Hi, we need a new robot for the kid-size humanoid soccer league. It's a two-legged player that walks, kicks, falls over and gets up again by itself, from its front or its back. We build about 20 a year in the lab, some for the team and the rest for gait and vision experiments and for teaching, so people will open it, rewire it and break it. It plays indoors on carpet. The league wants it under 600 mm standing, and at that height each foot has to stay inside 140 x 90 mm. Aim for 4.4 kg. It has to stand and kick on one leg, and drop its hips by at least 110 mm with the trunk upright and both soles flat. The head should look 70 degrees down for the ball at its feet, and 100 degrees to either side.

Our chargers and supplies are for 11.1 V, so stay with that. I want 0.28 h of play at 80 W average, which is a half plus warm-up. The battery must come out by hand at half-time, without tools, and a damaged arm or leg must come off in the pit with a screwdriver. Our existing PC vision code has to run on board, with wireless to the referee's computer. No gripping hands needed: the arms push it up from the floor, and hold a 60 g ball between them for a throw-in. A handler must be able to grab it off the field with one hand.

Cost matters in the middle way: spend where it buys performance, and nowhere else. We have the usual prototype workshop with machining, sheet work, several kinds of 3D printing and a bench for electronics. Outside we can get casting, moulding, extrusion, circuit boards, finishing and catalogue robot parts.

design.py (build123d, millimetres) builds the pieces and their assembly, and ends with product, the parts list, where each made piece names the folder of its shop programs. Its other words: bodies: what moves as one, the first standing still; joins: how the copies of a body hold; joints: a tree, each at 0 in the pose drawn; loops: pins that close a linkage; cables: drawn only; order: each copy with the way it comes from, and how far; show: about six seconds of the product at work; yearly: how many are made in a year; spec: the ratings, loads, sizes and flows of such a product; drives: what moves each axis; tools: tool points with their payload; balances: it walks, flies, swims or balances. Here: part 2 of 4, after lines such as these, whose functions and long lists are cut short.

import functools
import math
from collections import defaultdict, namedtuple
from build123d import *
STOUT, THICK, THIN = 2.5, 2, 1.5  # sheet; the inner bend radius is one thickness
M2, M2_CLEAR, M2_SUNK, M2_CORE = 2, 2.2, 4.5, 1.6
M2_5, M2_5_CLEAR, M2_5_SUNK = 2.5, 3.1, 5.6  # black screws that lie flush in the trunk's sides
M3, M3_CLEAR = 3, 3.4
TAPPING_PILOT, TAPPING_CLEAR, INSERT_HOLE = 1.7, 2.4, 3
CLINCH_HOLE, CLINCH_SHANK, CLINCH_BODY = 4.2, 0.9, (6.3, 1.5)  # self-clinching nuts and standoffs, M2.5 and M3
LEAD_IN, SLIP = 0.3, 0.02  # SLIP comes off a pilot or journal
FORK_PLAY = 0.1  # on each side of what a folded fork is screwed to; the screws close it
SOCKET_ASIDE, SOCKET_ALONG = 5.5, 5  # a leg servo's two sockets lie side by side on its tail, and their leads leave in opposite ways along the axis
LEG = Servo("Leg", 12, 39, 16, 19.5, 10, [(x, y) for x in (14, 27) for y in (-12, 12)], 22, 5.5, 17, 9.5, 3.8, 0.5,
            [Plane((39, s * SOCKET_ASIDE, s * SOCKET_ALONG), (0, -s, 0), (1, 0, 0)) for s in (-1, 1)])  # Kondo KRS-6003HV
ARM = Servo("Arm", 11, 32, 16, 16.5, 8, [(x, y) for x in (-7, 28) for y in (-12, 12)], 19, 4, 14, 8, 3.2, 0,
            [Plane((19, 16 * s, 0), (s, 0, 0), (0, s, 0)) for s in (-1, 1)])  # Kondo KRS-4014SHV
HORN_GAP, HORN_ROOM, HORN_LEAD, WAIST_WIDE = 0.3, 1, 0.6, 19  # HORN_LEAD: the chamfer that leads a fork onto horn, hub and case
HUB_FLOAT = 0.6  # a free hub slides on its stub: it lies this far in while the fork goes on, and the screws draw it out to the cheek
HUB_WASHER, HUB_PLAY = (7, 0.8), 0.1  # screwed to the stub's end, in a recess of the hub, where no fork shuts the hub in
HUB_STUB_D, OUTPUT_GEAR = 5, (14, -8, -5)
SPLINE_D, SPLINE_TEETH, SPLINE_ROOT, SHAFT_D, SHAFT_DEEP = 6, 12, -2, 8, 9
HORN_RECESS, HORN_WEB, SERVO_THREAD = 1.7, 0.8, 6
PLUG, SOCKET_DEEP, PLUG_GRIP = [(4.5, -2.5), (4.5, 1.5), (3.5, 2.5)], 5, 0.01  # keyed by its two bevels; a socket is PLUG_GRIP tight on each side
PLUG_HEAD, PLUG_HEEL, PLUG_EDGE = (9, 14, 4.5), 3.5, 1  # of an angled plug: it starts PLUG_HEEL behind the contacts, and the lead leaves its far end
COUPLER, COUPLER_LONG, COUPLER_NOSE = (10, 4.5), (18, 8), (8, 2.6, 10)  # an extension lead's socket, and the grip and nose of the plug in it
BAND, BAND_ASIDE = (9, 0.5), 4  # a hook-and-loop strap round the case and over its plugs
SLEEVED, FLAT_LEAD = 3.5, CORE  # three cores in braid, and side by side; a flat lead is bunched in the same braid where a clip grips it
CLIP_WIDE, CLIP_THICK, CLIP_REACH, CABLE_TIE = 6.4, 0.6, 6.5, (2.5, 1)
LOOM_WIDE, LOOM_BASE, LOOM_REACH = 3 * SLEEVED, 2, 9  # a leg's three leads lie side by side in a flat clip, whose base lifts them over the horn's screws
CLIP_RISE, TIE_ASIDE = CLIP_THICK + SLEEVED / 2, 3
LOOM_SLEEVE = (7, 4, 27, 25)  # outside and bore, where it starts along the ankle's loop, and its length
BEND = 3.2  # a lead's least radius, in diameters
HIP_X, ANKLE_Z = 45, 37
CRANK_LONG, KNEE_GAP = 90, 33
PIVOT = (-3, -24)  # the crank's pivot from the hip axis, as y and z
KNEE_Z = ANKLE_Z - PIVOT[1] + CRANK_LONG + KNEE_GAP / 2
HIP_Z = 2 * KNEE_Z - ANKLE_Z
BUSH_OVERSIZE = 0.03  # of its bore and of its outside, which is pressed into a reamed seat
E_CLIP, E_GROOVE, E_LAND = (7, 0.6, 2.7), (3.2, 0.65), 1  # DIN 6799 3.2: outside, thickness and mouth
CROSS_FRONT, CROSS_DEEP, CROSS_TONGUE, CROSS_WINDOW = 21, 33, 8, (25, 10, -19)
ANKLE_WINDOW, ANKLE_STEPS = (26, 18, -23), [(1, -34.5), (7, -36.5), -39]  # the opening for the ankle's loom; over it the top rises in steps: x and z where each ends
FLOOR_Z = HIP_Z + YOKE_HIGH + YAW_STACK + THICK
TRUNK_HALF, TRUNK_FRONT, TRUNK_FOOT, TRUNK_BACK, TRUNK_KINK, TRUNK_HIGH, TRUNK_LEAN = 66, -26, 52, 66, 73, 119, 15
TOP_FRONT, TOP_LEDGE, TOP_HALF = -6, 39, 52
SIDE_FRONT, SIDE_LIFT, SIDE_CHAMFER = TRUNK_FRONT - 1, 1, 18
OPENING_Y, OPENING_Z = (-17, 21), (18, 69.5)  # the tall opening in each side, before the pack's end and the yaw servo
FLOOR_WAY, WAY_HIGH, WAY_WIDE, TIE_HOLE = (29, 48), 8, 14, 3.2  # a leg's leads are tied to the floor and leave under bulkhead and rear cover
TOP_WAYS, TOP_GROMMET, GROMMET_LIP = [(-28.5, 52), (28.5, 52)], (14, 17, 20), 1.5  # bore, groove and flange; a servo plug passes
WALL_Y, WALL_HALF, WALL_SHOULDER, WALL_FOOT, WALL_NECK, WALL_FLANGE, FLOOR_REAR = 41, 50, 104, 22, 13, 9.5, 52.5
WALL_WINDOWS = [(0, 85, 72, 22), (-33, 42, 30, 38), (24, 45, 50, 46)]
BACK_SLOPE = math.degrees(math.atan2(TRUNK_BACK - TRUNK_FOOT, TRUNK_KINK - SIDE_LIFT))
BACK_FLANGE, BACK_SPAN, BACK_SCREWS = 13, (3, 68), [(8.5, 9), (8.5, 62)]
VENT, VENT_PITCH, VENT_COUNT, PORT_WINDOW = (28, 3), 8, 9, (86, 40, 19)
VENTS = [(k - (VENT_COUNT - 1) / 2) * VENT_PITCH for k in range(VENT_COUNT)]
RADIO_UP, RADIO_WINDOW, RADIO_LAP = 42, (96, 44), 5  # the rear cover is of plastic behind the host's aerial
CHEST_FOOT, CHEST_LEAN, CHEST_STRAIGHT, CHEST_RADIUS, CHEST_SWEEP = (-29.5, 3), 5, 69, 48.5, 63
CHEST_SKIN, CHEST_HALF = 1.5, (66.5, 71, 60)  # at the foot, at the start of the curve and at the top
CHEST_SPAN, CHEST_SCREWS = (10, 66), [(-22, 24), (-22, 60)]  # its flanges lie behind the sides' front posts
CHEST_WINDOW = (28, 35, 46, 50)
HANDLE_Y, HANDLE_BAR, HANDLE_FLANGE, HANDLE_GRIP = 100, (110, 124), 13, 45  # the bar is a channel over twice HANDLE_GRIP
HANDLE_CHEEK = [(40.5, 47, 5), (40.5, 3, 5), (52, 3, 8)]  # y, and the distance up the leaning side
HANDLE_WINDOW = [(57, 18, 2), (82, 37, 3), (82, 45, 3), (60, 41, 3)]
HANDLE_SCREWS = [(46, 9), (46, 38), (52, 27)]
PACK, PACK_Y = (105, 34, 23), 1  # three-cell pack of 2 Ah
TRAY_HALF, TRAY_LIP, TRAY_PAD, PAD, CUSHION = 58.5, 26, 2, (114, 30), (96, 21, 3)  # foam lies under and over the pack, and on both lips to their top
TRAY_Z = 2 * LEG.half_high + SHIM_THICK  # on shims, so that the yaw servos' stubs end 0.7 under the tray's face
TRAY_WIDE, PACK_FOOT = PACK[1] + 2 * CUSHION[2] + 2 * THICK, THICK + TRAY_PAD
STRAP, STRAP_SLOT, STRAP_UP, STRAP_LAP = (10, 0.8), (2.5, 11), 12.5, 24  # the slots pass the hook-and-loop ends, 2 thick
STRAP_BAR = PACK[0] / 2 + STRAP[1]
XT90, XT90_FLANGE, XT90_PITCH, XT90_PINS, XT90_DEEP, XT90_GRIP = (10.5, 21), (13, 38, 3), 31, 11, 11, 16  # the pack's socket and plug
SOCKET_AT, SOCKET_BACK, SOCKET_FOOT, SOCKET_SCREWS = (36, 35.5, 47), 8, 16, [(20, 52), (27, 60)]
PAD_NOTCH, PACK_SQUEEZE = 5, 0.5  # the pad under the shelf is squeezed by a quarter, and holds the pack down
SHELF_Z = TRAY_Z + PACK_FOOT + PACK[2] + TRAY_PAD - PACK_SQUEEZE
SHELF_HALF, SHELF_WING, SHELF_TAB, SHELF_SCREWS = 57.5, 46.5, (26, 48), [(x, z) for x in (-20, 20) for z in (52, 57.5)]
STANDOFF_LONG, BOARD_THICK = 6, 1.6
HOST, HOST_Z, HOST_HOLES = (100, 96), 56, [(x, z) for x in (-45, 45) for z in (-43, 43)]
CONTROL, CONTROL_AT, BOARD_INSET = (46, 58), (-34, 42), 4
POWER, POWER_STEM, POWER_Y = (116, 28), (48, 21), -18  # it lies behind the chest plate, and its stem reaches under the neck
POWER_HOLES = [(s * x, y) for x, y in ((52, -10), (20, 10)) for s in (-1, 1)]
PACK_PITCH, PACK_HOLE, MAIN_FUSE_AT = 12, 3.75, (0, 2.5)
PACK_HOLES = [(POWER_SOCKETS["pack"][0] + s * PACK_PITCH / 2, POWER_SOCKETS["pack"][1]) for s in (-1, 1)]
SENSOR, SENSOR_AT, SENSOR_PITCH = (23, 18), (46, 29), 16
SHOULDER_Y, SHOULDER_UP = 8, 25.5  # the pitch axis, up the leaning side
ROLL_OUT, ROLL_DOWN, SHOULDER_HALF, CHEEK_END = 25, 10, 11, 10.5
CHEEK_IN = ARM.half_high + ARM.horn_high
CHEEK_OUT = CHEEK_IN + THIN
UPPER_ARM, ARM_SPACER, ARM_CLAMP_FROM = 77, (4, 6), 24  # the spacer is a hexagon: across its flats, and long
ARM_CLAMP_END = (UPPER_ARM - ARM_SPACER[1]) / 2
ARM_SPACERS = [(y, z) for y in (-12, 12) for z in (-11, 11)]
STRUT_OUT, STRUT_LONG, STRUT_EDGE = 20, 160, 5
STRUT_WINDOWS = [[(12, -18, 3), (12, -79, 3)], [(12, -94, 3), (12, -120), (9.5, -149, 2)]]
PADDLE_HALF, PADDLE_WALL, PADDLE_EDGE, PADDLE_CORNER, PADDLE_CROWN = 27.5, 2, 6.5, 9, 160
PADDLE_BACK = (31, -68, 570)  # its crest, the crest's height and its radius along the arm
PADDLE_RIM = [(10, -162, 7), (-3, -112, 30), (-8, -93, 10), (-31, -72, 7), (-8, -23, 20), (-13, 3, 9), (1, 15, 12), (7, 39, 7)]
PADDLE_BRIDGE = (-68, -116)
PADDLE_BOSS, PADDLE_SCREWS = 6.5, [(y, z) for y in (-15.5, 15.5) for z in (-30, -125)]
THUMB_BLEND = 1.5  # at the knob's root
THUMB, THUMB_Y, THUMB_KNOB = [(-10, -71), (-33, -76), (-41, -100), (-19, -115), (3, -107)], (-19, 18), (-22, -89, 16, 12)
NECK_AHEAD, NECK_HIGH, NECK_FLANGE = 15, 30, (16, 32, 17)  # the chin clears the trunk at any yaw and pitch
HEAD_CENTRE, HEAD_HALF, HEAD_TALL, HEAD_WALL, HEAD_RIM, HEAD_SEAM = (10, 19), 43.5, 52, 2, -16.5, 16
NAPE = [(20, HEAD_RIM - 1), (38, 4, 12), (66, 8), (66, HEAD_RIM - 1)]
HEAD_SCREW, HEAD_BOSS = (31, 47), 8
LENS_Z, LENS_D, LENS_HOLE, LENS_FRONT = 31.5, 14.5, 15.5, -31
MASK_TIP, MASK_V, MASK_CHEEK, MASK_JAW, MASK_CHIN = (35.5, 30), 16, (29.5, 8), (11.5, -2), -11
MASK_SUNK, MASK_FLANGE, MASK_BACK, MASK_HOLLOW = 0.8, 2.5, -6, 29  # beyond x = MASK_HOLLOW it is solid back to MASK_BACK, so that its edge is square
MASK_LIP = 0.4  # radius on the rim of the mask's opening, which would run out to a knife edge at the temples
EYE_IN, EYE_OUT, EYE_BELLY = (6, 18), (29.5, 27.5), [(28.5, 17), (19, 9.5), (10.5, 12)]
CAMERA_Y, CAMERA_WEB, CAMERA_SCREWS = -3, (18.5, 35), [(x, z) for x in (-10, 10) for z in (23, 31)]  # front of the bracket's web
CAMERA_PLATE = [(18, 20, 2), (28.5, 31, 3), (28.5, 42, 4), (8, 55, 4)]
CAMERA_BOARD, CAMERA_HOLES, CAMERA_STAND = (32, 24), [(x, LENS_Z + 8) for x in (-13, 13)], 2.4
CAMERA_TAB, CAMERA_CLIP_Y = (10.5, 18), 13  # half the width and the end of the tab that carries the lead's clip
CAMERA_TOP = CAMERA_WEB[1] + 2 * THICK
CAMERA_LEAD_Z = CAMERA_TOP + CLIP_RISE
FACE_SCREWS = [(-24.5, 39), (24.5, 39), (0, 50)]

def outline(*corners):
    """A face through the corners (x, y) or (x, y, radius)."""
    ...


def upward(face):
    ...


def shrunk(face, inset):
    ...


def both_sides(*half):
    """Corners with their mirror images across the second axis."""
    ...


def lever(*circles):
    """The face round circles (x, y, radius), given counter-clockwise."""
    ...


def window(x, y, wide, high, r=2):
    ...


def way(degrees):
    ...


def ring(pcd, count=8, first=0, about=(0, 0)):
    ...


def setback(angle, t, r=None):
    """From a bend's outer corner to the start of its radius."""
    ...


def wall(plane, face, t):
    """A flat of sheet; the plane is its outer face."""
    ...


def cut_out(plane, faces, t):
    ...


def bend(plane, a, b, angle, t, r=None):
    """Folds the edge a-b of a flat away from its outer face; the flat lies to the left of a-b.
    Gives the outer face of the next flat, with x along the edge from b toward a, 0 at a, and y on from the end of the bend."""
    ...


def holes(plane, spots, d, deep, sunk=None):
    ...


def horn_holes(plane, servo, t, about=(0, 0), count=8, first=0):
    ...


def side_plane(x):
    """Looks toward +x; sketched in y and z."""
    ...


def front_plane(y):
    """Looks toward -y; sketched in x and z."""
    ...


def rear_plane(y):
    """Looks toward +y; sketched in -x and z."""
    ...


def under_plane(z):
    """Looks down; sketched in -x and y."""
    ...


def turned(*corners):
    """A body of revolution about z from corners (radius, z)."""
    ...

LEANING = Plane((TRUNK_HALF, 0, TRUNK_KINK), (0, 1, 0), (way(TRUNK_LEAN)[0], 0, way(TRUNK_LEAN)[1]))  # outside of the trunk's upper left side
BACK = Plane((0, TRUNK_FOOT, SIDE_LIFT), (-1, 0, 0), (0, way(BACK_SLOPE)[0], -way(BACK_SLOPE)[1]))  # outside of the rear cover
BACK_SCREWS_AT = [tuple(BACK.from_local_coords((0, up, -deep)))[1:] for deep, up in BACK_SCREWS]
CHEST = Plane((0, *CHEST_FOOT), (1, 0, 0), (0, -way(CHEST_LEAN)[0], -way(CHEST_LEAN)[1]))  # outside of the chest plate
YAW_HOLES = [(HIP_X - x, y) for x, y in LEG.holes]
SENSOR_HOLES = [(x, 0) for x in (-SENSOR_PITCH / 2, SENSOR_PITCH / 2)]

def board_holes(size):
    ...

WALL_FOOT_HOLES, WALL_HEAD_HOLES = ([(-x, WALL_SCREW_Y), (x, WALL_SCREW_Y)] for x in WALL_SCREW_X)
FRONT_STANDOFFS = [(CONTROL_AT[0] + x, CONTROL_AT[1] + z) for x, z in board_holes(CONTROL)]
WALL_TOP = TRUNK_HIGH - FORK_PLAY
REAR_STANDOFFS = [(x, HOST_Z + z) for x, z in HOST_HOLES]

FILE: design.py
def make_bulkhead():
    """Slides in from behind between floor and top; the controller sits on its front and the host on its back."""
    front, low, high, flange = front_plane(WALL_Y), 2 * THIN, WALL_TOP - 2 * THIN, WALL_FLANGE - 2 * THIN
    wide = 5 - min(x for x, _ in FRONT_STANDOFFS)
    with BuildPart() as part:
        wall(front, outline(*both_sides((WALL_FOOT, low), (WALL_FOOT, WAY_HIGH, 2), (wide, WAY_HIGH, 3), (wide, TRUNK_KINK, 6), (WALL_HALF, WALL_SHOULDER, 4), (WALL_NECK, WALL_SHOULDER, 4), (WALL_NECK, high))), THIN)
        cut_out(front, [window(*opening, 5) for opening in WALL_WINDOWS], THIN)
        holes(front, FRONT_STANDOFFS + REAR_STANDOFFS, CLINCH_HOLE, THIN)
        for half, z, s in ((WALL_FOOT, low, 1), (WALL_NECK, high, -1)):
            foot = bend(front, (-s * half, z), (s * half, z), 90, THIN)
            wall(foot, outline((0, 0), (0, flange, 2), (-2 * half, flange, 2), (-2 * half, 0)), THIN)
        holes(Plane.XY, WALL_FOOT_HOLES, CLINCH_HOLE, THIN)
        holes(Plane.XY.offset(WALL_TOP), WALL_HEAD_HOLES, CLINCH_HOLE, THIN)
    return part.part


def make_rear_cover():
    half, (low, high) = TRUNK_HALF - THICK - FORK_PLAY - 2 * THIN, BACK_SPAN
    kink, flange = math.hypot(TRUNK_BACK - TRUNK_FOOT, TRUNK_KINK - SIDE_LIFT) - setback(BACK_SLOPE, THIN), BACK_FLANGE - 2 * THIN
    upper = rear_plane(TRUNK_BACK)
    with BuildPart() as part:
        wall(BACK, outline(*both_sides((half, low), (half, kink))), THIN)
        for s in (-1, 1):
            tab = bend(BACK, *[(s * half, y) for y in BACK_SPAN[::s]], 90, THIN)
            wall(tab, outline((0, 0), (0, flange, 2), (low - high, flange, 2), (low - high, 0)), THIN)
        for s in (-1, 1):
            holes(side_plane(s * (half + 2 * THIN)), BACK_SCREWS_AT, CLINCH_HOLE, THIN)
        start = bend(BACK, (half, kink), (-half, kink), BACK_SLOPE, THIN).origin.Z
        wall(upper, outline(*both_sides((half, start), (TOP_HALF - 4, TRUNK_HIGH - THICK - 0.5, 2))), THIN)
        cut_out(upper, [window(x, (start + TRUNK_HIGH) / 2, VENT[1], VENT[0], VENT[1] / 2) for x in VENTS if abs(x) >= PORT_WINDOW[1] / 2], THIN)
        cut_out(upper, [window(0, *PORT_WINDOW, 1)], THIN)
        cut_out(BACK, [window(0, RADIO_UP, *RADIO_WINDOW, 4)], THIN)
        cut_out(BACK, [window(s * FLOOR_WAY[0], 0, WAY_WIDE, 2 * WAY_HIGH, 3) for s in (-1, 1)], THIN)
    return part.part


def make_radio_window():
    """Shuts the rear cover's opening from the inside, and lets the cooling air in."""
    top = Plane.XY.offset(THIN)
    with BuildPart() as part:
        wall(top, window(0, 0, *(side + 2 * RADIO_LAP for side in RADIO_WINDOW), 4), THIN)
        cut_out(top, [window(x, 0, VENT[1], VENT[0], VENT[1] / 2) for x in VENTS], THIN)
    return part.part


def breast(plane, halves, t, radius):
    """A flat that runs into a roll and narrows along it."""
    foot, waist, top = halves
    wall(plane, outline(*both_sides((foot, 0), (waist, CHEST_STRAIGHT))), t)
    end = bend(plane, (waist, CHEST_STRAIGHT), (-waist, CHEST_STRAIGHT), CHEST_SWEEP, t, radius - t)
    begin, rise = plane.from_local_coords((0, CHEST_STRAIGHT)).Z, end.origin.Z
    for s in (-1, 1):
        corner = outline((s * waist, begin + 1), (s * (waist + 1), begin + 1), (s * (waist + 1), rise + 1), (s * top, rise + 1))
        extrude(front_plane(0) * corner, 2 * radius, both=True, mode=Mode.SUBTRACT)


def make_chest_plate():
    half, (low, high) = TRUNK_HALF - THICK - FORK_PLAY - 2 * THIN, CHEST_SPAN
    flange = [(OPENING_Y[0] - CHEST.from_local_coords((0, up)).Y) / way(CHEST_LEAN)[0] - 2 * THIN for up in CHEST_SPAN]
    with BuildPart() as part:
        breast(CHEST, (half, half, CHEST_HALF[2] - 4), THIN, CHEST_RADIUS)
        for s in (-1, 1):
            tab = bend(CHEST, *[(s * half, y) for y in CHEST_SPAN[::s]], 90, THIN)
            wall(tab, outline((0, 0), (0, flange[::s][0], 3), (low - high, flange[::s][1], 3), (low - high, 0)), THIN)
            holes(side_plane(s * (half + THIN)), CHEST_SCREWS, CLINCH_HOLE, THIN)
            cut_out(CHEST, [window(s * CHEST_WINDOW[0], *CHEST_WINDOW[1:], 6)], THIN)
    return part.part


def make_chest_cover():
    with BuildPart() as part:
        breast(CHEST.offset(CHEST_SKIN), CHEST_HALF, CHEST_SKIN, CHEST_RADIUS + CHEST_SKIN)
    return part.part


def make_handle():
    """Carrying handle and fall guard behind the shoulders; the bar's flanges stiffen it and give the fingers a round edge."""
    cheek, bar, start, flange = LEANING.offset(STOUT), rear_plane(HANDLE_Y), HANDLE_Y - 2 * STOUT, HANDLE_FLANGE - 2 * STOUT
    low, high = ((z - TRUNK_KINK) / way(TRUNK_LEAN)[0] for z in HANDLE_BAR)
    with BuildPart() as part:
        wall(cheek, outline((start, low), (start, high), (start - 5, high + 3, 4), *HANDLE_CHEEK), STOUT)
        cut_out(cheek, [outline(*HANDLE_WINDOW)], STOUT)
        holes(cheek, HANDLE_SCREWS, M2_5_CLEAR, STOUT, M2_5_SUNK)
        bend(cheek, (start, low), (start, high), 90, STOUT)
        mirror(about=Plane.YZ)
        ends = [cheek.from_local_coords((start, up, -2 * STOUT)) for up in (low, high)]
        wall(bar, outline(*both_sides(*((p.X, p.Z) for p in ends))), STOUT)
        for s, end in zip((1, -1), ends):
            lip = bend(bar, (-s * HANDLE_GRIP, end.Z), (s * HANDLE_GRIP, end.Z), 90, STOUT)
            wall(lip, outline((0, 0), (0, flange, 3), (-2 * HANDLE_GRIP, flange, 3), (-2 * HANDLE_GRIP, 0)), STOUT)
    return part.part


TRAY_SCREWS = [(s * x, y) for s in (-1, 1) for x, y in YAW_HOLES if x < HIP_X / 2]
TRAY_STUBS = [(-HIP_X, 0), (HIP_X, 0)]


def make_battery_tray():
    """Lies on shims over the two yaw servos, behind the windows in the trunk's sides; the straps' tails go round the bars at the ends of its lips."""
    under, half, lip = Plane((0, PACK_Y, 0), (-1, 0, 0), (0, 0, -1)), TRAY_WIDE / 2 - 2 * THICK, TRAY_LIP - 2 * THICK
    front, rear = front_plane(PACK_Y - TRAY_WIDE / 2), rear_plane(PACK_Y + TRAY_WIDE / 2)
    with BuildPart() as part:
        wall(under, outline(*both_sides((TRAY_HALF, -half), (TRAY_HALF, half))), THICK)
        for s in (-1, 1):
            flange = bend(under, (-s * TRAY_HALF, -s * half), (s * TRAY_HALF, -s * half), 90, THICK)
            wall(flange, outline((0, 0), (0, lip, 2), (-2 * TRAY_HALF, lip, 2), (-2 * TRAY_HALF, 0)), THICK)
        for side in (front, rear):
            cut_out(side, [window(s * (STRAP_BAR - STRAP_SLOT[0] / 2), STRAP_UP, *STRAP_SLOT, 0.4) for s in (-1, 1)], THICK)
        holes(front, [(x, z - TRAY_Z) for x, z in SHELF_SCREWS], M2, THICK)
        holes(rear, [(-x, z - TRAY_Z) for x, z in SOCKET_SCREWS], M2, THICK)
        holes(Plane.XY.offset(THICK), TRAY_SCREWS, M2_CLEAR, THICK, M2_SUNK)
        holes(Plane.XY, TRAY_STUBS, HUB_STUB_D + 0.6, THICK)
    return part.part


def make_battery_pad():
    """One lies under the pack and one over it; the tray's screws are reached through its notches."""
    top = Plane.XY.offset(TRAY_PAD)
    with BuildPart() as part:
        wall(top, window(0, PACK_Y, *PAD), TRAY_PAD)
        cut_out(top, [window(x, y + math.copysign(PAD[1] / 4, y), PAD_NOTCH, PAD[1] / 2 + PAD_NOTCH) for x, y in TRAY_SCREWS], TRAY_PAD)
    return part.part


def make_battery_cushion():
    with BuildPart() as part:
        extrude(window(0, 0, *CUSHION[:2], 1), CUSHION[2])
    return part.part


SOCKET_HOLES = [(SOCKET_AT[1], SOCKET_AT[2] + s * XT90_PITCH / 2) for s in (-1, 1)]


def make_socket_bracket():
    """On the tray's rear lip; the pack's socket goes into its fork with the wires on."""
    (x, y, z), back, half, slot = SOCKET_AT, PACK_Y + TRAY_WIDE / 2, XT90_FLANGE[1] / 2 + 1, XT90[1] / 2 + 0.25
    face, foot, start, tip, root = side_plane(x), front_plane(back), back + 2 * THICK, y + XT90_FLANGE[0] / 2, y - XT90[0] / 2 - 0.25
    with BuildPart() as part:
        wall(face, outline((start, z - half), (tip, z - half, 2), (tip, z - slot), (root, z - slot), (root, z + slot), (tip, z + slot), (tip, z + half, 2), (start, z + half)), THICK)
        holes(face, SOCKET_HOLES, M3, THICK)
        bend(face, (start, z + half), (start, z - half), 90, THICK)
        wall(foot, outline((x - 2 * THICK, z - half), (x - 2 * THICK, z + half), (SOCKET_FOOT, z + half, 2), (SOCKET_FOOT, z - half, 2)), THICK)
        holes(foot, SOCKET_SCREWS, M2_CLEAR, THICK)
    return part.part


SHELF_FRONT = PACK_Y - TRAY_WIDE / 2 - THICK


def make_board_shelf():
    """Carries the power board, and roofs the whole pack; its tab is screwed to the tray's front lip, where the screws end flush."""
    top, tab, (half, foot) = Plane.XY.offset(SHELF_Z + THICK), front_plane(SHELF_FRONT), SHELF_TAB
    start, front, rear = SHELF_FRONT + 2 * THICK, POWER_Y - POWER[1] / 2 - 1, PACK_Y + PAD[1] / 2
    with BuildPart() as part:
        wall(top, outline(*both_sides((half, start), (SHELF_WING, start, 2), (SHELF_WING, front, 2), (SHELF_HALF, front, 2), (SHELF_HALF, rear, 2))), THICK)
        holes(top, [(x, POWER_Y + y) for x, y in POWER_HOLES], CLINCH_HOLE, THICK)
        bend(top, (-half, start), (half, start), 90, THICK)
        wall(tab, outline(*both_sides((half, foot, 2), (half, SHELF_Z - THICK))), THICK)
        holes(tab, SHELF_SCREWS, M2_CLEAR, THICK)
    return part.part


def make_controller_board():
    with BuildPart() as part:
        extrude(window(0, 0, *CONTROL), BOARD_THICK)
        holes(Plane.XY, board_holes(CONTROL), 3.2, BOARD_THICK)
    return part.part


def make_power_board():
    """Fuses and sockets lie on the bar, where a hand reaches them; the stem takes the pack's wires, the shunts and the MOSFETs."""
    (x, y), stem, long = (side / 2 for side in POWER), POWER_STEM[0] / 2, POWER_STEM[1]
    with BuildPart() as part:
        extrude(outline(*both_sides((x, -y, 2), (x, y, 2), (stem, y, 2), (stem, y + long, 2))), BOARD_THICK)
        holes(Plane.XY, POWER_HOLES, 3.2, BOARD_THICK)
        holes(Plane.XY, PACK_HOLES, PACK_HOLE, BOARD_THICK)
        holes(Plane.XY, [MAIN_FUSE_AT], 2.4, BOARD_THICK)  # for the peg of its holder
    return part.part


# ================================================================ arms
def make_shoulder_yoke():
    """Its back lies on the pitch horn at z = 0; x is up, y fore and aft."""
    cheek, start, flat = front_plane(-CHEEK_IN - STOUT), 2 * STOUT, CHEEK_IN - STOUT
    with BuildPart() as part:
        wall(cheek, lever((SHOULDER_HALF - 2, start + 2, 2), (-ROLL_DOWN, ROLL_OUT, CHEEK_END), (2 - SHOULDER_HALF, start + 2, 2)), STOUT)
        wall(cheek, outline(*both_sides((SHOULDER_HALF, start), (SHOULDER_HALF, start + 2))), STOUT)
        horn_holes(cheek, ARM, STOUT, (-ROLL_DOWN, ROLL_OUT))
        bend(cheek, (-SHOULDER_HALF, start), (SHOULDER_HALF, start), 90, STOUT)
        mirror(about=Plane.XZ)
        wall(Plane.XY.offset(STOUT), outline(*both_sides((SHOULDER_HALF, -flat), (SHOULDER_HALF, flat))), STOUT)
        horn_holes(Plane.XY, ARM, STOUT, count=4, first=45)
    return part.part


ARM_TAIL_HOLES, ARM_NOSE_HOLES, ARM_FORK = ARM.holes[2:], ARM.holes[:2], ARM.half_high + FORK_PLAY


def make_arm_clamp():
    """Caps the tail of an arm servo, in that servo's frame."""
    face, end = Plane.XY.offset(ARM_FORK + THIN), side_plane(ARM_CLAMP_END)
    start, half, flat = ARM_CLAMP_END - 2 * THIN, ARM.half_wide, ARM_FORK - THIN
    with BuildPart() as part:
        wall(face, outline((start, -half), (start, half), (ARM_CLAMP_FROM, half, 2), (ARM_CLAMP_FROM, -half, 2)), THIN)
        holes(face, ARM_TAIL_HOLES, M2_CLEAR, THIN)
        bend(face, (start, -half), (start, half), 90, THIN)
        mirror(about=Plane.XY)
        wall(end, outline(*both_sides((half, -flat), (half, flat))), THIN)
        holes(end, ARM_SPACERS, M2_CLEAR, THIN)
    return part.part


def make_forearm_strut():
    """The elbow axis is y; +x is the outside of the arm."""
    cheek, web = front_plane(-CHEEK_OUT), side_plane(STRUT_OUT)
    start, flat = STRUT_OUT - 2 * THIN, CHEEK_IN - THIN
    with BuildPart() as part:
        wall(cheek, outline((start, -STRUT_LONG), (start, CHEEK_END), (-CHEEK_END, CHEEK_END, CHEEK_END), (-CHEEK_END, -3, 10),
                            (STRUT_EDGE, -38, 20), (STRUT_EDGE + 3, -STRUT_LONG + 8, 10), (start - 4, -STRUT_LONG, 3)), THIN)
        horn_holes(cheek, ARM, THIN)
        bend(cheek, (start, -STRUT_LONG), (start, CHEEK_END), 90, THIN)
        mirror(about=Plane.XZ)
        wall(web, outline(*both_sides((flat, -STRUT_LONG), (flat, CHEEK_END))), THIN)
        cut_out(web, [outline(*both_sides(*half)) for half in STRUT_WINDOWS], THIN)
        holes(web, PADDLE_SCREWS, TAPPING_CLEAR, THIN)
    return part.part


def paddle_barrel(inset):
    """The paddle's back, crowned both ways, less the inset."""
    (crest, level, radius), half = PADDLE_BACK, PADDLE_HALF - inset
    with BuildSketch() as section:
        with BuildLine():
            edge = paddle_back(half, level) - inset
            Spline((edge, -half), (crest - inset, 0), (edge, half))
            Polyline((edge, half), (-50, half), (-50, -half), (edge, -half))
        make_face()
        fillet(section.vertices().group_by(Axis.X)[-1], PADDLE_CORNER - inset)
    hub = Axis((crest - radius, 0, level), (0, 1, 0))
    return Solid.revolve((Pos(0, 0, level) * section.face()).rotate(hub, -20), 40, hub)


def paddle_side(inset):
    """The paddle seen from the front, with its rim rounded, less the inset."""
    side = outline(*PADDLE_RIM, (50, PADDLE_RIM[-1][1], 7), (50, PADDLE_RIM[0][1], 7))
    with BuildPart() as part:
        extrude(Plane.XZ * shrunk(side, inset), PADDLE_HALF + 0.2 - inset, both=True)
        fillet([e for f in part.faces().filter_by(Plane.XZ) for e in f.edges()], PADDLE_EDGE - inset)
    return part.part


def paddle_back(y, z):
    """How far out the paddle's back lies there."""
    crest, level, radius = PADDLE_BACK
    return crest - y**2 / (2 * PADDLE_CROWN) - (z - level) ** 2 / (2 * radius)

def make_paddle_left():
    (upper, lower), (x, z, knob_d, knob_long), (front, rear) = PADDLE_BRIDGE, THUMB_KNOB, THUMB_Y
    clear, heads = CHEEK_OUT + 0.5, CHEEK_OUT + 2
    with BuildPart() as thumb:
        extrude(front_plane(rear) * outline(*THUMB), rear - front)
        fillet(thumb.edges(), 3)
        with Locations(front_plane(front + 4)), Locations((x, z)):
            Cylinder(knob_d / 2, knob_long + 4, align=(Align.CENTER, Align.CENTER, Align.MIN))
        fillet(thumb.edges().sort_by(Axis.Y)[0], 3)
        fillet([e for e in thumb.edges().filter_by(GeomType.CIRCLE) if e.is_closed and abs(e.center().Y - front) < 0.01], THUMB_BLEND)
    with BuildPart() as room:
        add(paddle_side(PADDLE_WALL))
        wall(side_plane(45), outline(*both_sides((clear, upper, 3), (clear, -40), (heads, -30), (heads, 60))), 90)
        wall(side_plane(45), outline(*both_sides((clear, -180), (clear, lower, 3))), 90)
        add(paddle_barrel(PADDLE_WALL), mode=Mode.INTERSECT)
    with BuildPart() as part:
        add(paddle_side(0))
        add(paddle_barrel(0), mode=Mode.INTERSECT)
        add(thumb.part)
        add(room.part, mode=Mode.SUBTRACT)
        extrude(front_plane(rear - PADDLE_WALL) * shrunk(outline(*THUMB), PADDLE_WALL + 0.5), rear - front - 2 * PADDLE_WALL, mode=Mode.SUBTRACT)
        for y, level in PADDLE_SCREWS:
            extrude(side_plane(STRUT_OUT) * Pos(y, level) * Face(Wire.make_circle(PADDLE_BOSS / 2)), paddle_back(y, level) - PADDLE_WALL / 2 - STRUT_OUT)
        holes(side_plane(STRUT_OUT), PADDLE_SCREWS, TAPPING_PILOT, 5.6)
    return part.part


def make_paddle_right():
    return mirror(make_paddle_left(), Plane.XZ)


# ================================================================ neck and head
def make_neck_bracket():
    """Stands on the yaw horn and holds the tail of the pitch servo; the origin is on the pitch axis."""
    side, (front, rear, top) = side_plane(ARM_FORK + STOUT), NECK_FLANGE
    start, flat, nose = 2 * STOUT - NECK_HIGH, ARM_FORK - STOUT, NECK_AHEAD - ARM.horn_d / 2
    base = Plane.XY.offset(STOUT - NECK_HIGH)
    with BuildPart() as part:
        wall(side, outline((front, start), (rear, start), (rear, top, 3), (front + 7, top, 3), (front + 7, -4, 6), (front, -18, 4)), STOUT)
        holes(side, ARM_TAIL_HOLES, M2_CLEAR, STOUT)
        bend(side, (front, start), (rear, start), 90, STOUT)
        mirror(about=Plane.YZ)
        wall(base, outline(*both_sides((flat, nose, 9), (flat, rear))), STOUT)
        horn_holes(base, ARM, STOUT, (0, NECK_AHEAD), 4, 45)
    return part.part


def make_camera_bracket():
    side, front, (low, high) = side_plane(CHEEK_IN + THICK), front_plane(CAMERA_Y), CAMERA_WEB
    start, flat, top, (tab, end) = CAMERA_Y + 2 * THICK, CHEEK_IN - THICK, Plane.XY.offset(CAMERA_TOP), CAMERA_TAB
    with BuildPart() as part:
        wall(side, outline((start, high), (start, low - 3, 2), (-CHEEK_END, CHEEK_END - 2, 6), (-CHEEK_END, -CHEEK_END, CHEEK_END), (14, -CHEEK_END, CHEEK_END), (14, high, 8)), THICK)
        horn_holes(side, ARM, THICK)
        bend(side, (start, high), (start, low), 90, THICK)
        mirror(about=Plane.YZ)
        wall(front, outline(*both_sides((flat, low), (flat, high))), THICK)
        holes(front, CAMERA_SCREWS, M2_CLEAR, THICK)
        bend(front, (tab, high), (-tab, high), 90, THICK)
        wall(top, outline(*both_sides((tab, start), (tab, end, 3))), THICK)
        holes(top, [(CLIP_REACH, CAMERA_CLIP_Y)], M3, THICK)
    return part.part


def make_camera_plate():
    top = Plane.XY.offset(THICK)
    with BuildPart() as part:
        wall(top, outline(*both_sides(*CAMERA_PLATE)), THICK)
        cut_out(top, [window(0, CAMERA_LEAD_Z, 12, 8, 3)], THICK)
        holes(top, CAMERA_SCREWS + CAMERA_HOLES, M2, THICK)
        holes(top, FACE_SCREWS, TAPPING_CLEAR, THICK)
    return part.part


@functools.cache
def egg(inset):
    """The head's ellipsoid, less the inset all round."""
    arc = Edge.make_ellipse(HEAD_TALL - inset, HEAD_HALF - inset, Plane((0, *HEAD_CENTRE), (0, 0, 1), (-1, 0, 0)), 0, 180)
    return Solid.revolve(Face(Wire([arc, Edge.make_line(arc @ 1, arc @ 0)])), 360, Axis((0, *HEAD_CENTRE), (0, 0, 1)))


def through_face(face):
    """The prism through the front of the head."""
    return Solid.extrude(front_plane(HEAD_CENTRE[0] - 5) * face, (0, -HEAD_HALF, 0))


def mask_outline(grow=0, chin=MASK_CHIN):
    half = [Edge.make_spline([Vector(0, MASK_V), Vector(MASK_TIP[0] / 2, MASK_TIP[1] - 4.5), Vector(*MASK_TIP)]),
            Edge.make_spline([Vector(*MASK_TIP), Vector(MASK_TIP[0] - 0.5, MASK_V + 2), Vector(*MASK_CHEEK), Vector(*MASK_JAW)]),
            *Wire.make_polygon([MASK_JAW, (MASK_JAW[0], chin), (0, chin)], close=False).edges()]
    rim = Wire(half + [e.mirror(Plane.YZ) for e in half])
    return upward(Face(rim.offset_2d(grow) if grow else rim))


def eye_outline(grow=0):
    brow = Vector(EYE_IN[0] + EYE_OUT[0], EYE_IN[1] + EYE_OUT[1] + 2) / 2
    rim = Wire([Edge.make_three_point_arc(EYE_IN, brow, EYE_OUT), Edge.make_spline([Vector(*p) for p in (EYE_OUT, *EYE_BELLY, EYE_IN)])])
    return upward(Face(rim.offset_2d(grow) if grow else rim))


HEAD_SCREWS = [(s * HEAD_SCREW[0], HEAD_SCREW[1]) for s in (-1, 1)]
HEAD_SCREW_SEAT = HEAD_SEAM + 2


def head_half(s, bosses):
    """The shell before (-1) or behind (1) the seam, open below."""
    with BuildPart() as part:
        add(egg(0))
        add(egg(HEAD_WALL).cut(*bosses), mode=Mode.SUBTRACT)
        split(bisect_by=front_plane(HEAD_SEAM), keep=Keep.TOP if s < 0 else Keep.BOTTOM)
        split(bisect_by=Plane.XY.offset(HEAD_RIM))
    return part.part


def post(x, z, y, d, long):
    return Solid.make_cylinder(d / 2, abs(long), Plane((x, y, z), z_dir=(0, long, 0)))


def make_head_front():
    plate = CAMERA_Y - THICK
    bosses = [post(x, z, plate, 6, -HEAD_HALF) for x, z in FACE_SCREWS] + [post(x, z, HEAD_SEAM + 1, HEAD_BOSS, -10) for x, z in HEAD_SCREWS]
    with BuildPart() as part:
        add(head_half(-1, bosses))
        add(through_face(mask_outline(chin=HEAD_RIM - 1)), mode=Mode.SUBTRACT)
        skin = part.faces().sort_by(SortBy.AREA)[-1]
        fillet([e for e in skin.edges() if e.center().Y < 0 and HEAD_RIM + 1 < e.center().Z < MASK_TIP[1] and abs(e.center().X) > 1], MASK_LIP)
        holes(front_plane(LENS_FRONT), [(0, LENS_Z)], LENS_HOLE, 8)
        holes(front_plane(plate), FACE_SCREWS, TAPPING_PILOT, 6)
        holes(front_plane(HEAD_SEAM), HEAD_SCREWS, TAPPING_PILOT, 6)
    return part.part


def make_head_rear():
    with BuildPart() as part:
        add(head_half(1, [post(x, z, HEAD_SEAM - 1, HEAD_BOSS, HEAD_HALF) for x, z in HEAD_SCREWS]))
        extrude(Plane.YZ * outline(*NAPE), HEAD_HALF, both=True, mode=Mode.SUBTRACT)
        holes(front_plane(HEAD_SEAM), HEAD_SCREWS, TAPPING_CLEAR, 3)
        add([post(x, z, HEAD_SCREW_SEAT, 4.8, HEAD_HALF) for x, z in HEAD_SCREWS], mode=Mode.SUBTRACT)
    return part.part


def make_face_mask():
    """Fills the opening in the face, and is glued behind it by a flange."""
    with BuildPart() as part:
        add(egg(MASK_SUNK) & through_face(mask_outline(-0.15)))
        add(egg(HEAD_WALL + 0.05) & through_face(mask_outline(MASK_FLANGE, MASK_CHIN + MASK_FLANGE + 1)))
        add(egg(HEAD_WALL + 1.5) & through_face(window(0, HEAD_CENTRE[1], 2 * MASK_HOLLOW, 2 * HEAD_TALL)), mode=Mode.SUBTRACT)
        split(bisect_by=front_plane(MASK_BACK))
        seat = through_face(eye_outline()).cut(egg(HEAD_WALL - 0.1))
        add([seat, seat.mirror(Plane.YZ)], mode=Mode.SUBTRACT)
    return part.part


def make_eye_left():
    with BuildPart() as part:
        add(egg(0.3) & through_face(eye_outline(-0.15)))
        add(egg(HEAD_WALL - 0.15), mode=Mode.SUBTRACT)
    return part.part


def make_eye_right():
    return mirror(make_eye_left(), Plane.YZ)


# ================================================================ bought parts
ON_FLOOR, HANGING = (Align.CENTER, Align.CENTER, Align.MIN), (Align.CENTER, Align.CENTER, Align.MAX)


def waist(servo):
    """The corners of the case's middle section, as circles."""
    x, y, less = servo.corner - servo.nose, servo.half_wide - servo.corner, servo.waist
    return [(x, -y, servo.corner - less), (servo.tail - 2, less + 2 - servo.half_wide, 2), (servo.tail - 2, servo.half_wide - 2 - less, 2), (x, y, servo.corner - less)]


def make_servo_case(servo):
    h, w = servo.half_high, servo.half_wide
    shape = lambda less: outline((less - servo.nose, less - w, servo.corner - less), (servo.tail - less, less - w, 2), (servo.tail - less, w - less, 2), (less - servo.nose, w - less, servo.corner - less))
    with BuildPart() as part:
        extrude(shape(0), h, both=True)
        chamfer(part.faces().filter_by(Plane.XY).edges(), HORN_LEAD)
        for z in (3 - h, h - 5):
            extrude(Pos(0, 0, z) * shape(-1).cut(shape(0.3)), 0.4, mode=Mode.SUBTRACT)
        if servo.waist:
            extrude(shape(-1).cut(lever(*waist(servo))), WAIST_WIDE / 2, both=True, mode=Mode.SUBTRACT)
        with Locations((0, 0, -h)):
            Cylinder(HUB_STUB_D / 2, servo.stub, align=HANGING)
        chamfer(part.edges().sort_by(Axis.Z)[0], LEAD_IN)
        add(tube(OUTPUT_GEAR[0] + 0.4, SHAFT_D, h + OUTPUT_GEAR[1] - 0.02, h + OUTPUT_GEAR[2] + 0.02), mode=Mode.SUBTRACT)
        holes(Plane.XY.offset(h), [(0, 0)], SHAFT_D + 0.04, SHAFT_DEEP)
        holes(Plane.XY.offset(h), [(0, 0)], SHAFT_D + 1.6, -SPLINE_ROOT)
        for z in (-h, h):
            holes(Plane.XY.offset(z), servo.holes, M2, SERVO_THREAD)
        if servo is LEG:
            holes(under_plane(-h - servo.stub), [(0, 0)], M2, SERVO_THREAD)
        for socket in servo.sockets:
            cut_out(socket, [shrunk(outline(*both_sides(*PLUG)), PLUG_GRIP)], SOCKET_DEEP)
    return part.part


def make_servo_plug():
    """z = 0 is the socket's mouth, and the lead leaves along y."""
    wide, long, high = PLUG_HEAD
    with BuildPart() as part:
        wall(Plane.XY, outline(*both_sides(*PLUG)), SOCKET_DEEP)
        wall(front_plane(-PLUG_HEEL), outline(*both_sides((wide / 2, 0), (wide / 2, high, PLUG_EDGE))), long)
    return part.part


def coupler_nose():
    """Keyed by its two bevels."""
    x, y = (side / 2 for side in COUPLER_NOSE[:2])
    return outline(*both_sides((x, -y), (x, y - 0.8), (x - 0.8, y)))


def make_lead_socket():
    """z = 0 is its mouth."""
    with BuildPart() as part:
        wall(Plane.XY, window(0, 0, *COUPLER, PLUG_EDGE), COUPLER_LONG[0])
        cut_out(Plane.XY, [shrunk(coupler_nose(), PLUG_GRIP)], COUPLER_NOSE[2])
    return part.part


def make_lead_plug():
    with BuildPart() as part:
        extrude(window(0, 0, *COUPLER, PLUG_EDGE), COUPLER_LONG[1])
        wall(Plane.XY, coupler_nose(), COUPLER_NOSE[2])
    return part.part


def band(circles, wide, t):
    """Drawn tight round the circles."""
    extrude(lever(*((x, y, r + t) for x, y, r in circles)), wide / 2, both=True)
    extrude(lever(*circles), wide / 2, both=True, mode=Mode.SUBTRACT)


def head_corners(servo, *sockets):
    across, up = PLUG_HEAD[0] / 2 - PLUG_EDGE, PLUG_HEAD[2] - PLUG_EDGE
    return [(*tuple(servo.sockets[k].from_local_coords((s * across, 0, up)))[:2], PLUG_EDGE) for k in sockets for s in (-1, 1)]


BESIDE_PLUGS = (LEG.tail + SLEEVED / 2, SOCKET_ASIDE + (PLUG_HEAD[0] + SLEEVED) / 2)  # where the ankle lead passes a knee servo
ON_PLUGS = LEG.tail + PLUG_HEAD[2] + COUPLER[1] / 2  # where the two extension sockets lie on a hip roll servo
TAIL_CORNERS = [c for c in head_corners(LEG, 0, 1) if abs(c[1]) > SOCKET_ASIDE]
STRAPPED = {
    "Leg plug band": (LEG, TAIL_CORNERS),
    "Knee plug band": (LEG, [*TAIL_CORNERS, (*BESIDE_PLUGS, SLEEVED / 2)]),
    "Hip plug band": (LEG, [(ON_PLUGS + COUPLER[1] / 2 - PLUG_EDGE, s * (SOCKET_ASIDE + COUPLER[0] / 2 - PLUG_EDGE), PLUG_EDGE) for s in (-1, 1)]),
    "Arm plug band": (ARM, head_corners(ARM, 1)),
    "Shoulder plug band": (ARM, head_corners(ARM, 0, 1)),
}


def make_plug_band(servo, held):
    """Keeps the plugs in, and takes the pull of their leads. held: the circles that it is drawn round, besides the case."""
    with BuildPart() as part:
        band(sorted(waist(servo) + held, key=lambda c: math.atan2(c[1], c[0] - servo.nose)), *BAND)
    return part.part


CROSS_BAR = (-CROSS_DEEP, CROSS_WINDOW[2] - CROSS_WINDOW[1] / 2)
LOOP_FRONT, LOOP_TOP = -CROSS_FRONT - SLEEVED / 2, sum(CROSS_BAR) / 2
HIP_LOOPS = (LOOP_TOP + SLEEVED / 2, LOOP_TOP - SLEEVED / 2)  # of the ankle lead and the knee lead


ANKLE_LOOP = [(-18, -24, -52), (-19, LOOP_FRONT, LOOP_TOP), (4, LOOP_FRONT, LOOP_TOP), (11, -28, -31), (24, -25, -LEG.tail - PLUG_HEAD[2] / 2)]  # across the ankle's opening


def make_hip_tie():
    """Round the two leads and the bar under the cross bracket's window, in the bracket's y and z."""
    (low, high), (wide, t), inner = CROSS_BAR, CABLE_TIE, THICK - CROSS_FRONT
    with BuildPart() as part:
        band([(-CROSS_FRONT, low, 0.02), (inner, low, 0.02), (inner, high, 0.02), (-CROSS_FRONT, high, 0.02), *((LOOP_FRONT, z, SLEEVED / 2) for z in HIP_LOOPS)], wide, t)
        with Locations((-CROSS_FRONT - 1, high + 2, 0)):
            Box(4, 3, wide + 2)
    return part.part


def make_cable_tie():
    """Round the loom sleeve and the bar over the ankle bracket's opening, in the bracket's y and z."""
    top, under, (wide, t), inner = ANKLE_STEPS[0][1], ANKLE_WINDOW[2] - ANKLE_WINDOW[1] / 2, CABLE_TIE, THICK - CROSS_FRONT
    with BuildPart() as part:
        band([(-CROSS_FRONT, top, 0.02), (inner, top, 0.02), (inner, under, 0.02), (LOOP_FRONT, LOOP_TOP, LOOM_SLEEVE[0] / 2)], wide, t)
        with Locations((1 - CROSS_FRONT, top - 2, 0)):
            Box(4, 3, wide + 2)
    return part.part


def make_loom_sleeve():
    """Thick braid that keeps the ankle lead from chafing in the bracket's opening."""
    d, bore, start, long = LOOM_SLEEVE
    with BuildLine() as loop:
        FilletPolyline(*ANKLE_LOOP, radius=BEND * SLEEVED)
    path = loop.wire().trim(start / loop.wire().length, (start + long) / loop.wire().length)
    with BuildPart() as part:
        with BuildSketch(Plane(path @ 0, z_dir=path % 0)):
            Circle(d / 2)
            Circle(bore / 2, mode=Mode.SUBTRACT)
        sweep(path=path)
    return part.part


def make_floor_tie():
    """Round a leg's three leads and through the floor, in the trunk's x and z; its head is cut from below."""
    (wide, t), r, edge = CABLE_TIE, SLEEVED / 2, LOOM_WIDE / 2 - 0.02
    with BuildPart() as part:
        band([(-edge, 0.02 - THICK, 0.02), (edge, 0.02 - THICK, 0.02), (SLEEVED, r, r), (-SLEEVED, r, r)], wide, t)
        with Locations((0, -THICK - 2, 0)):
            Box(4, 3, wide + 2)
    return part.part


def make_loom_clip():
    """A flat clip for three leads: its screw is on the origin, and the leads run along y."""
    high, edge = LOOM_BASE + SLEEVED + CLIP_THICK, front_plane(-CLIP_WIDE / 2)
    with BuildPart() as part:
        wall(edge, window(-LOOM_REACH, high / 2, LOOM_WIDE + 2 * CLIP_THICK, high, 1.5), CLIP_WIDE)
        extrude(outline((-LOOM_REACH, CLIP_WIDE / 2), (-LOOM_REACH, -CLIP_WIDE / 2), (3.2, -CLIP_WIDE / 2, 3), (3.2, CLIP_WIDE / 2, 3)), LOOM_BASE)
        cut_out(edge, [window(-LOOM_REACH, LOOM_BASE + SLEEVED / 2, LOOM_WIDE, SLEEVED, 1.5)], CLIP_WIDE)
        holes(Plane.XY, [(0, 0)], 3.2, LOOM_BASE)
    return part.part


def make_cable_clip():
    """A P-clip: its screw is on the origin, and the lead runs along y."""
    with BuildPart() as part:
        with Locations((CLIP_REACH, 0, CLIP_RISE)):
            Cylinder(CLIP_RISE, CLIP_WIDE, rotation=(90, 0, 0))
        extrude(outline((CLIP_REACH, -CLIP_WIDE / 2), (CLIP_REACH, CLIP_WIDE / 2), (-3.2, CLIP_WIDE / 2, 3), (-3.2, -CLIP_WIDE / 2, 3)), 2 * CLIP_THICK)
        holes(front_plane(0), [(CLIP_REACH, CLIP_RISE)], SLEEVED, CLIP_WIDE)
        holes(Plane.XY, [(0, 0)], 3.2, 2 * CLIP_THICK)
    return part.part


def spline():
    return outline(*(p for pair in zip(ring(SPLINE_D, SPLINE_TEETH), ring(SPLINE_D - 0.8, SPLINE_TEETH, 180 / SPLINE_TEETH)) for p in pair))


def spline_top(servo):
    return servo.horn_high - HORN_RECESS - HORN_WEB


def make_servo_output(servo):
    """z = 0 is the face of the case."""
    with BuildPart() as part:
        with Locations((0, 0, SPLINE_ROOT)):
            Cylinder(SHAFT_D / 2, SHAFT_DEEP + SPLINE_ROOT, align=HANGING)
        add(tube(OUTPUT_GEAR[0], SHAFT_D - 1, *OUTPUT_GEAR[1:]))
        extrude(Pos(0, 0, SPLINE_ROOT) * spline(), spline_top(servo) - SPLINE_ROOT)
        holes(Plane.XY.offset(spline_top(servo)), [(0, 0)], M3, 7)
    return part.part


def horn_disc(servo, gap):
    r, top = servo.horn_d / 2, servo.horn_high
    turned((0, gap), (r, gap), (r, top - HORN_LEAD), (r - HORN_LEAD, top), (0, top))
    holes(Plane.XY.offset(top), ring(servo.horn_pcd), M2, top)


def make_horn(servo):
    with BuildPart() as part:
        horn_disc(servo, HORN_GAP)
        with Locations((0, 0, HORN_GAP)):
            Cylinder(SHAFT_D / 2 + 0.5, -SPLINE_ROOT, align=HANGING)
        extrude(Pos(0, 0, SPLINE_ROOT) * spline(), spline_top(servo) - SPLINE_ROOT, mode=Mode.SUBTRACT)
        holes(Plane.XY.offset(servo.horn_high), [(0, 0)], 6.5, HORN_RECESS)
        holes(Plane.XY.offset(servo.horn_high), [(0, 0)], M3_CLEAR, servo.horn_high)
    return part.part


def make_free_hub(servo):
    with BuildPart() as part:
        horn_disc(servo, HUB_FLOAT)
        holes(Plane.XY.offset(servo.horn_high), [(0, 0)], HUB_STUB_D + 0.05, servo.horn_high)
        if servo is LEG:
            holes(Plane.XY.offset(servo.horn_high), [(0, 0)], HUB_WASHER[0] + 0.5, servo.horn_high - servo.stub + HUB_PLAY)
    return part.part


def tube(d, bore, low, high):
    with BuildPart() as part:
        turned((bore / 2, low), (d / 2, low), (d / 2, high), (bore / 2, high))
    return part.part


def make_grommet(bore, groove, flange):
    """z = 0 is the upper face of the sheet."""
    with BuildPart() as part:
        turned((bore / 2, GROMMET_LIP, 0.5), (bore / 2, -THICK - GROMMET_LIP, 0.5), (flange / 2, -THICK - GROMMET_LIP, 1), (flange / 2, -THICK), (groove / 2, -THICK),
               (groove / 2, 0), (flange / 2, 0), (flange / 2, GROMMET_LIP, 1))
    return part.part


def make_bush(bush):
    """The flange bears on z = 0."""
    bore, seat, end = (bush.bore + BUSH_OVERSIZE) / 2, (bush.seat + BUSH_OVERSIZE) / 2, bush.flange - bush.long
    with BuildPart() as part:
        turned((bore, end), (seat, end), (seat, 0), (bush.flange_d / 2, 0), (bush.flange_d / 2, bush.flange), (bore, bush.flange))
    return part.part


def make_e_clip():
    d, thick, mouth = E_CLIP
    with BuildPart() as part:
        add(tube(d, E_GROOVE[0], 0, thick))
        Box(d, mouth, thick, align=(Align.MIN, Align.CENTER, Align.MIN), mode=Mode.SUBTRACT)
    return part.part


def make_screw(d, long, head):
    """head: its outline from the shank outward, as (radius, z)."""
    with BuildPart() as part:
        turned((0, -long), (d * 0.38, -long), (d / 2, d * 0.12 - long), *head, (0, head[-1][1]))
        with Locations((0, 0, head[-1][1])):
            if head is PAN_M2 or head is PAN_TAPPING:
                Box(2.2, 0.5, 0.9, align=HANGING, mode=Mode.SUBTRACT)
                Box(0.5, 2.2, 0.9, align=HANGING, mode=Mode.SUBTRACT)
            else:
                extrude(Pos(0, 0, head[-1][1]) * outline(*ring(0.75 * d, 6)), -0.4 * d, mode=Mode.SUBTRACT)
    return part.part


PAN_M2 = [(1, 0), (2, 0), (2, 0.7), (1.2, 1.6)]  # ISO 7045
PAN_TAPPING = [(1.1, 0), (2.1, 0), (2.1, 1), (1.4, 1.8)]
SUNK_M2 = [(1, -1.24), (2.24, 0)]  # ISO 10642
SUNK_M2_5 = [(1.25, -1.55), (2.8, 0)]
BUTTON_M3 = [(1.5, 0), (2.85, 0), (2.85, 0.25), (2.5, 0.75), (1.3, 1.65)]  # ISO 7380


def block(x, y, z, wide, deep, high):
    with Locations((x, y, z)):
        Box(wide, deep, high, align=ON_FLOOR)


def make_battery():
    with BuildPart() as part:
        block(0, 0, 0, *PACK)
        fillet(part.edges(), 2)
    return part.part


def xt90(less):
    """The keyed section, with its length along y."""
    x, y = (side / 2 - less for side in XT90)
    return outline(*both_sides((x, -y), (x, y - 2.5), (x - 2.5, y)))


def make_pack_socket():
    """Its flange bears on z = 0."""
    mouth = XT90_FLANGE[2] + XT90_DEEP
    with BuildPart() as part:
        wall(Plane.XY.offset(mouth), xt90(0), mouth + SOCKET_BACK)
        extrude(window(0, 0, *XT90_FLANGE[:2], 3), XT90_FLANGE[2])
        cut_out(Plane.XY.offset(mouth), [xt90(0.8 + PLUG_GRIP)], XT90_DEEP)
        holes(Plane.XY, [(0, s * XT90_PITCH / 2) for s in (-1, 1)], M3_CLEAR, XT90_FLANGE[2])
    return part.part


def make_pack_plug():
    """z = 0 is the socket's mouth; the wires leave the side of its grip."""
    with BuildPart() as part:
        wall(Plane.XY, xt90(0.8), XT90_DEEP)
        extrude(xt90(0), XT90_GRIP)
    return part.part


def make_battery_strap():
    """Two tails, each looped round a bar of the tray, that close over an end of the pack at x = 0."""
    (wide, t), lip, bar = STRAP, (TRAY_WIDE - THICK) / 2, TRAY_HALF - STRAP_BAR
    with BuildPart() as part:
        extrude(window(t / 2, 0, t, 2 * lip, t / 4), wide / 2, both=True)
        extrude(window(t, 0, 2 * t, STRAP_LAP, t / 2), wide / 2, both=True)
        for y in (-lip, lip):
            extrude(window(t + bar / 2, y, bar + 2 * t, THICK + 2 * t, t), wide / 2, both=True)
            with Locations((t + bar / 2, y, 0)):
                Box(bar, THICK, wide, mode=Mode.SUBTRACT)
    return part.part


def make_clinch_nut(bore):
    d, high = CLINCH_BODY
    with BuildPart() as part:
        turned((bore / 2, -CLINCH_SHANK), (CLINCH_HOLE / 2, -CLINCH_SHANK), (CLINCH_HOLE / 2, 0), (d / 2, 0), (d / 2, high), (bore / 2, high))
    return part.part


def make_arm_spacer():
    with BuildPart() as part:
        extrude(outline(*ring(ARM_SPACER[0] / way(30)[0], 6)), ARM_SPACER[1])
        holes(Plane.XY, [(0, 0)], M2, ARM_SPACER[1])
    return part.part


HOST_PORTS = {"usb": (10, 14, 7, 15), "network": (-10, 16, 16, 16)}  # x, wide, long, high; upright, behind the rear cover's window
HOST_HEADERS, HEADER_HIGH = {"serial": (11, 24), "power": (21, 24)}, 5  # on its underside
PORT_UP, USB_SHELL = PORT_WINDOW[0] - HOST_Z, (12, 4.5, 9)  # USB type A
USB_HEADER, USB_PLUG = (9, 6, 2 * CLIP_RISE), (7, 3.5, 4, 6)  # the camera's inner USB header, which opens upward, and its plug: wide, thick, nose and grip
USB_CLIP = HOST_HOLES[1]  # this corner screw of the host holds the camera lead's clip too
USB_AT = (USB_CLIP[0] + CLIP_REACH, 26)  # the header's mouth
USB_MOUTH = Plane((*USB_AT, BOARD_THICK + CLIP_RISE), (1, 0, 0), (0, 1, 0))


def usb_nose():
    """Keyed by its two bevels."""
    x, y = (side / 2 for side in USB_PLUG[:2])
    return outline(*both_sides((x, -y), (x, y - 1), (x - 1, y)))


def make_host():
    with BuildPart() as part:
        extrude(window(0, 0, *HOST), BOARD_THICK)
        holes(Plane.XY, HOST_HOLES, 3.2, BOARD_THICK)
        for x, wide, long, high in HOST_PORTS.values():
            block(x, PORT_UP, BOARD_THICK, wide, long, high)
        for (x, *_, high), (wide, long, deep) in zip(HOST_PORTS.values(), (USB_SHELL, (11.9, 8.4, 13))):
            cut_out(Plane.XY.offset(BOARD_THICK + high), [window(x, PORT_UP, wide, long, 0.3)], deep)
        for at in HOST_HEADERS.values():
            block(*at, -HEADER_HIGH, 8, 4.5, HEADER_HIGH)
        block(USB_AT[0], USB_AT[1] - USB_HEADER[1] / 2, BOARD_THICK, *USB_HEADER)
        cut_out(USB_MOUTH, [shrunk(usb_nose(), PLUG_GRIP)], USB_PLUG[2])
        block(-20, 6, BOARD_THICK, 30, 26, 4)  # wireless card
        for k in range(7):  # heat sink
            block(4 + 5 * k, 4, BOARD_THICK, 1.5, 30, 8)
        block(19, 4, BOARD_THICK, 32, 30, 3)
        for k in range(4):  # memory
            block(-24 + 16 * k, -26, BOARD_THICK, 11, 13, 1.2)
    return part.part


def make_camera_plug():
    """z = 0 is the header's mouth; it passes through a top grommet."""
    wide, thick, nose, grip = USB_PLUG
    with BuildPart() as part:
        wall(Plane.XY, usb_nose(), nose)
        extrude(window(0, 0, wide + 1, thick + 1, 0.5), grip)
    return part.part


def make_sensor(chips):
    with BuildPart() as part:
        extrude(window(0, 0, *SENSOR, 1), BOARD_THICK)
        holes(Plane.XY, SENSOR_HOLES, 3.2, BOARD_THICK)
        for y, size in chips:
            block(0, y, BOARD_THICK, size, size, 1.5)
        block(0, -SENSOR[1] / 2 + 2, BOARD_THICK, 12, 3, 3)
    return part.part


def make_camera():
    """z = 0 is the camera plate, and y is measured from the pitch axis."""
    top, front = CAMERA_STAND + BOARD_THICK, CAMERA_Y - THICK - LENS_FRONT
    with BuildPart() as part:
        block(0, LENS_Z, CAMERA_STAND, *CAMERA_BOARD, BOARD_THICK)
        with Locations(*CAMERA_HOLES):
            Cylinder(2.2, CAMERA_STAND, align=ON_FLOOR)
        block(0, LENS_Z, top, 17, 17, 11)
        block(0, CAMERA_LEAD_Z, 0, 8, 4, CAMERA_STAND)
        with Locations((0, LENS_Z, top)):
            Cylinder(6, front - top - 6, align=ON_FLOOR)
        with Locations((0, LENS_Z, front)):
            Cylinder(LENS_D / 2, 6, align=HANGING)
            Cone(3, 5.5, 2, align=HANGING, mode=Mode.SUBTRACT)
        with Locations((0, LENS_Z, front - 4)):
            Sphere(3.3)
        holes(Plane.XY, CAMERA_HOLES, M2_CLEAR, top)
    return part.part


def make_switch():
    with BuildPart() as part:
        block(0, 0, -11, 19, 12.7, 11)
        block(0, 0, 0, 21, 15, 2)
        extrude(Plane.XZ * outline((-8.3, 2), (8.3, 2), (8.3, 5), (0, 3.2), (-8.3, 3)), 5, both=True)
        for x in (-3.5, 3.5):
            block(x, 0, -17, 0.8, 4.8, 6)
    return part.part


# ================================================================ joints
KICK = {"hip yaw": (6, 2), "hip roll": (3, -5), "hip pitch": (33, 4), "upper knee": (4, 0), "lower knee": (24, 0), "ankle pitch": (26, 4), "ankle roll": (-1, 5),
        "shoulder pitch": (-33, 40), "shoulder roll": (32, 26.5), "elbow": (29, 18), "neck yaw": -30, "neck pitch": 27}
RANGE = {"hip yaw": (-45, 45), "hip roll": (-15, 45), "hip pitch": (-30, 90), "upper knee": (0, 75), "lower knee": (0, 75), "ankle pitch": (-45, 45), "ankle roll": (-30, 30),
         "shoulder pitch": (-135, 135), "shoulder roll": (12, 150), "elbow": (0, 120), "neck yaw": (-120, 120), "neck pitch": (-30, 80)}  # with the shells on; at 12 the paddle lies by the thigh
RATING = {"Leg": {"rated": 2.2, "peak": 6.6, "speed": 273}, "Arm": {"rated": 1.3, "peak": 4.0, "speed": 316}}  # peak is the stall torque; rated is a third of it
SIDES = {"right": -1, "left": 1}

TRUNK = Pos(0, 0, FLOOR_Z)
NECK = TRUNK * Pos(0, SHOULDER_Y - NECK_AHEAD, TRUNK_HIGH + ARM.horn_high + NECK_HIGH)
TURNED_OVER = Rot(0, 180, 0)

SINK = (HIP_Z - ANKLE_Z) * (1 - way(KICK["hip roll"][1])[0] * way(KICK["hip pitch"][1])[0])
pose = {"trunk": Pos(0, 0, -SINK)}
joints, loops, drives, joins = [], [], [], []
places, bodies = defaultdict(list), defaultdict(list, trunk=[])


def frame(origin, x, z):
    return Plane(origin, x, z).location


def spot(place, point=(0, 0, 0)):
    return [round(v, 4) for v in (place * Pos(point)).position]


def heading(place, vector):
    return [round(v, 6) for v in ((place * Pos(vector)).position - place.position).normalized()]


def hinge(name, on, body, at, axis, angle, limits=None):
    """at and axis: on the upright robot."""
    pose[body] = pose[on] * at * Location((0, 0, 0), axis, angle) * at.inverse()
    joints.append({"name": name, "type": "hinge", "on": on, "moves": body, "at": spot(pose[on] * at), "axis": heading(pose[on] * at, axis)})
    if limits:
        joints[-1]["range"] = [limit - angle for limit in limits]


def shoulder(s):
    """On the pitch horn: z along the axis, x up the leaning side."""
    left = LEANING.from_local_coords((SHOULDER_Y, SHOULDER_UP, ARM.horn_high - THICK))
    return TRUNK * frame((s * left.X, left.Y, left.Z), (-s * LEANING.z_dir.Z, 0, LEANING.z_dir.X), (s * LEANING.z_dir.X, 0, LEANING.z_dir.Z))


def upper_arm(s):
    """On the roll axis: z up, x outward."""
    return Pos((shoulder(s) * Pos(-ROLL_DOWN, 0, ROLL_OUT)).position) * Rot(0, 0, 90 - 90 * s)


def leg_frames(s):
    """Hip, ankle, the two knee axes and the knee's middle; ankle and shin are hip and thigh turned over."""
    hip, ankle = Pos(s * HIP_X, 0, HIP_Z), Pos(s * HIP_X, 0, ANKLE_Z) * TURNED_OVER
    thigh, shin = (end * Pos(0, PIVOT[0], PIVOT[1] - CRANK_LONG) for end in (hip, ankle))
    return hip, ankle, thigh, shin, Pos(s * HIP_X, PIVOT[0], KNEE_Z)
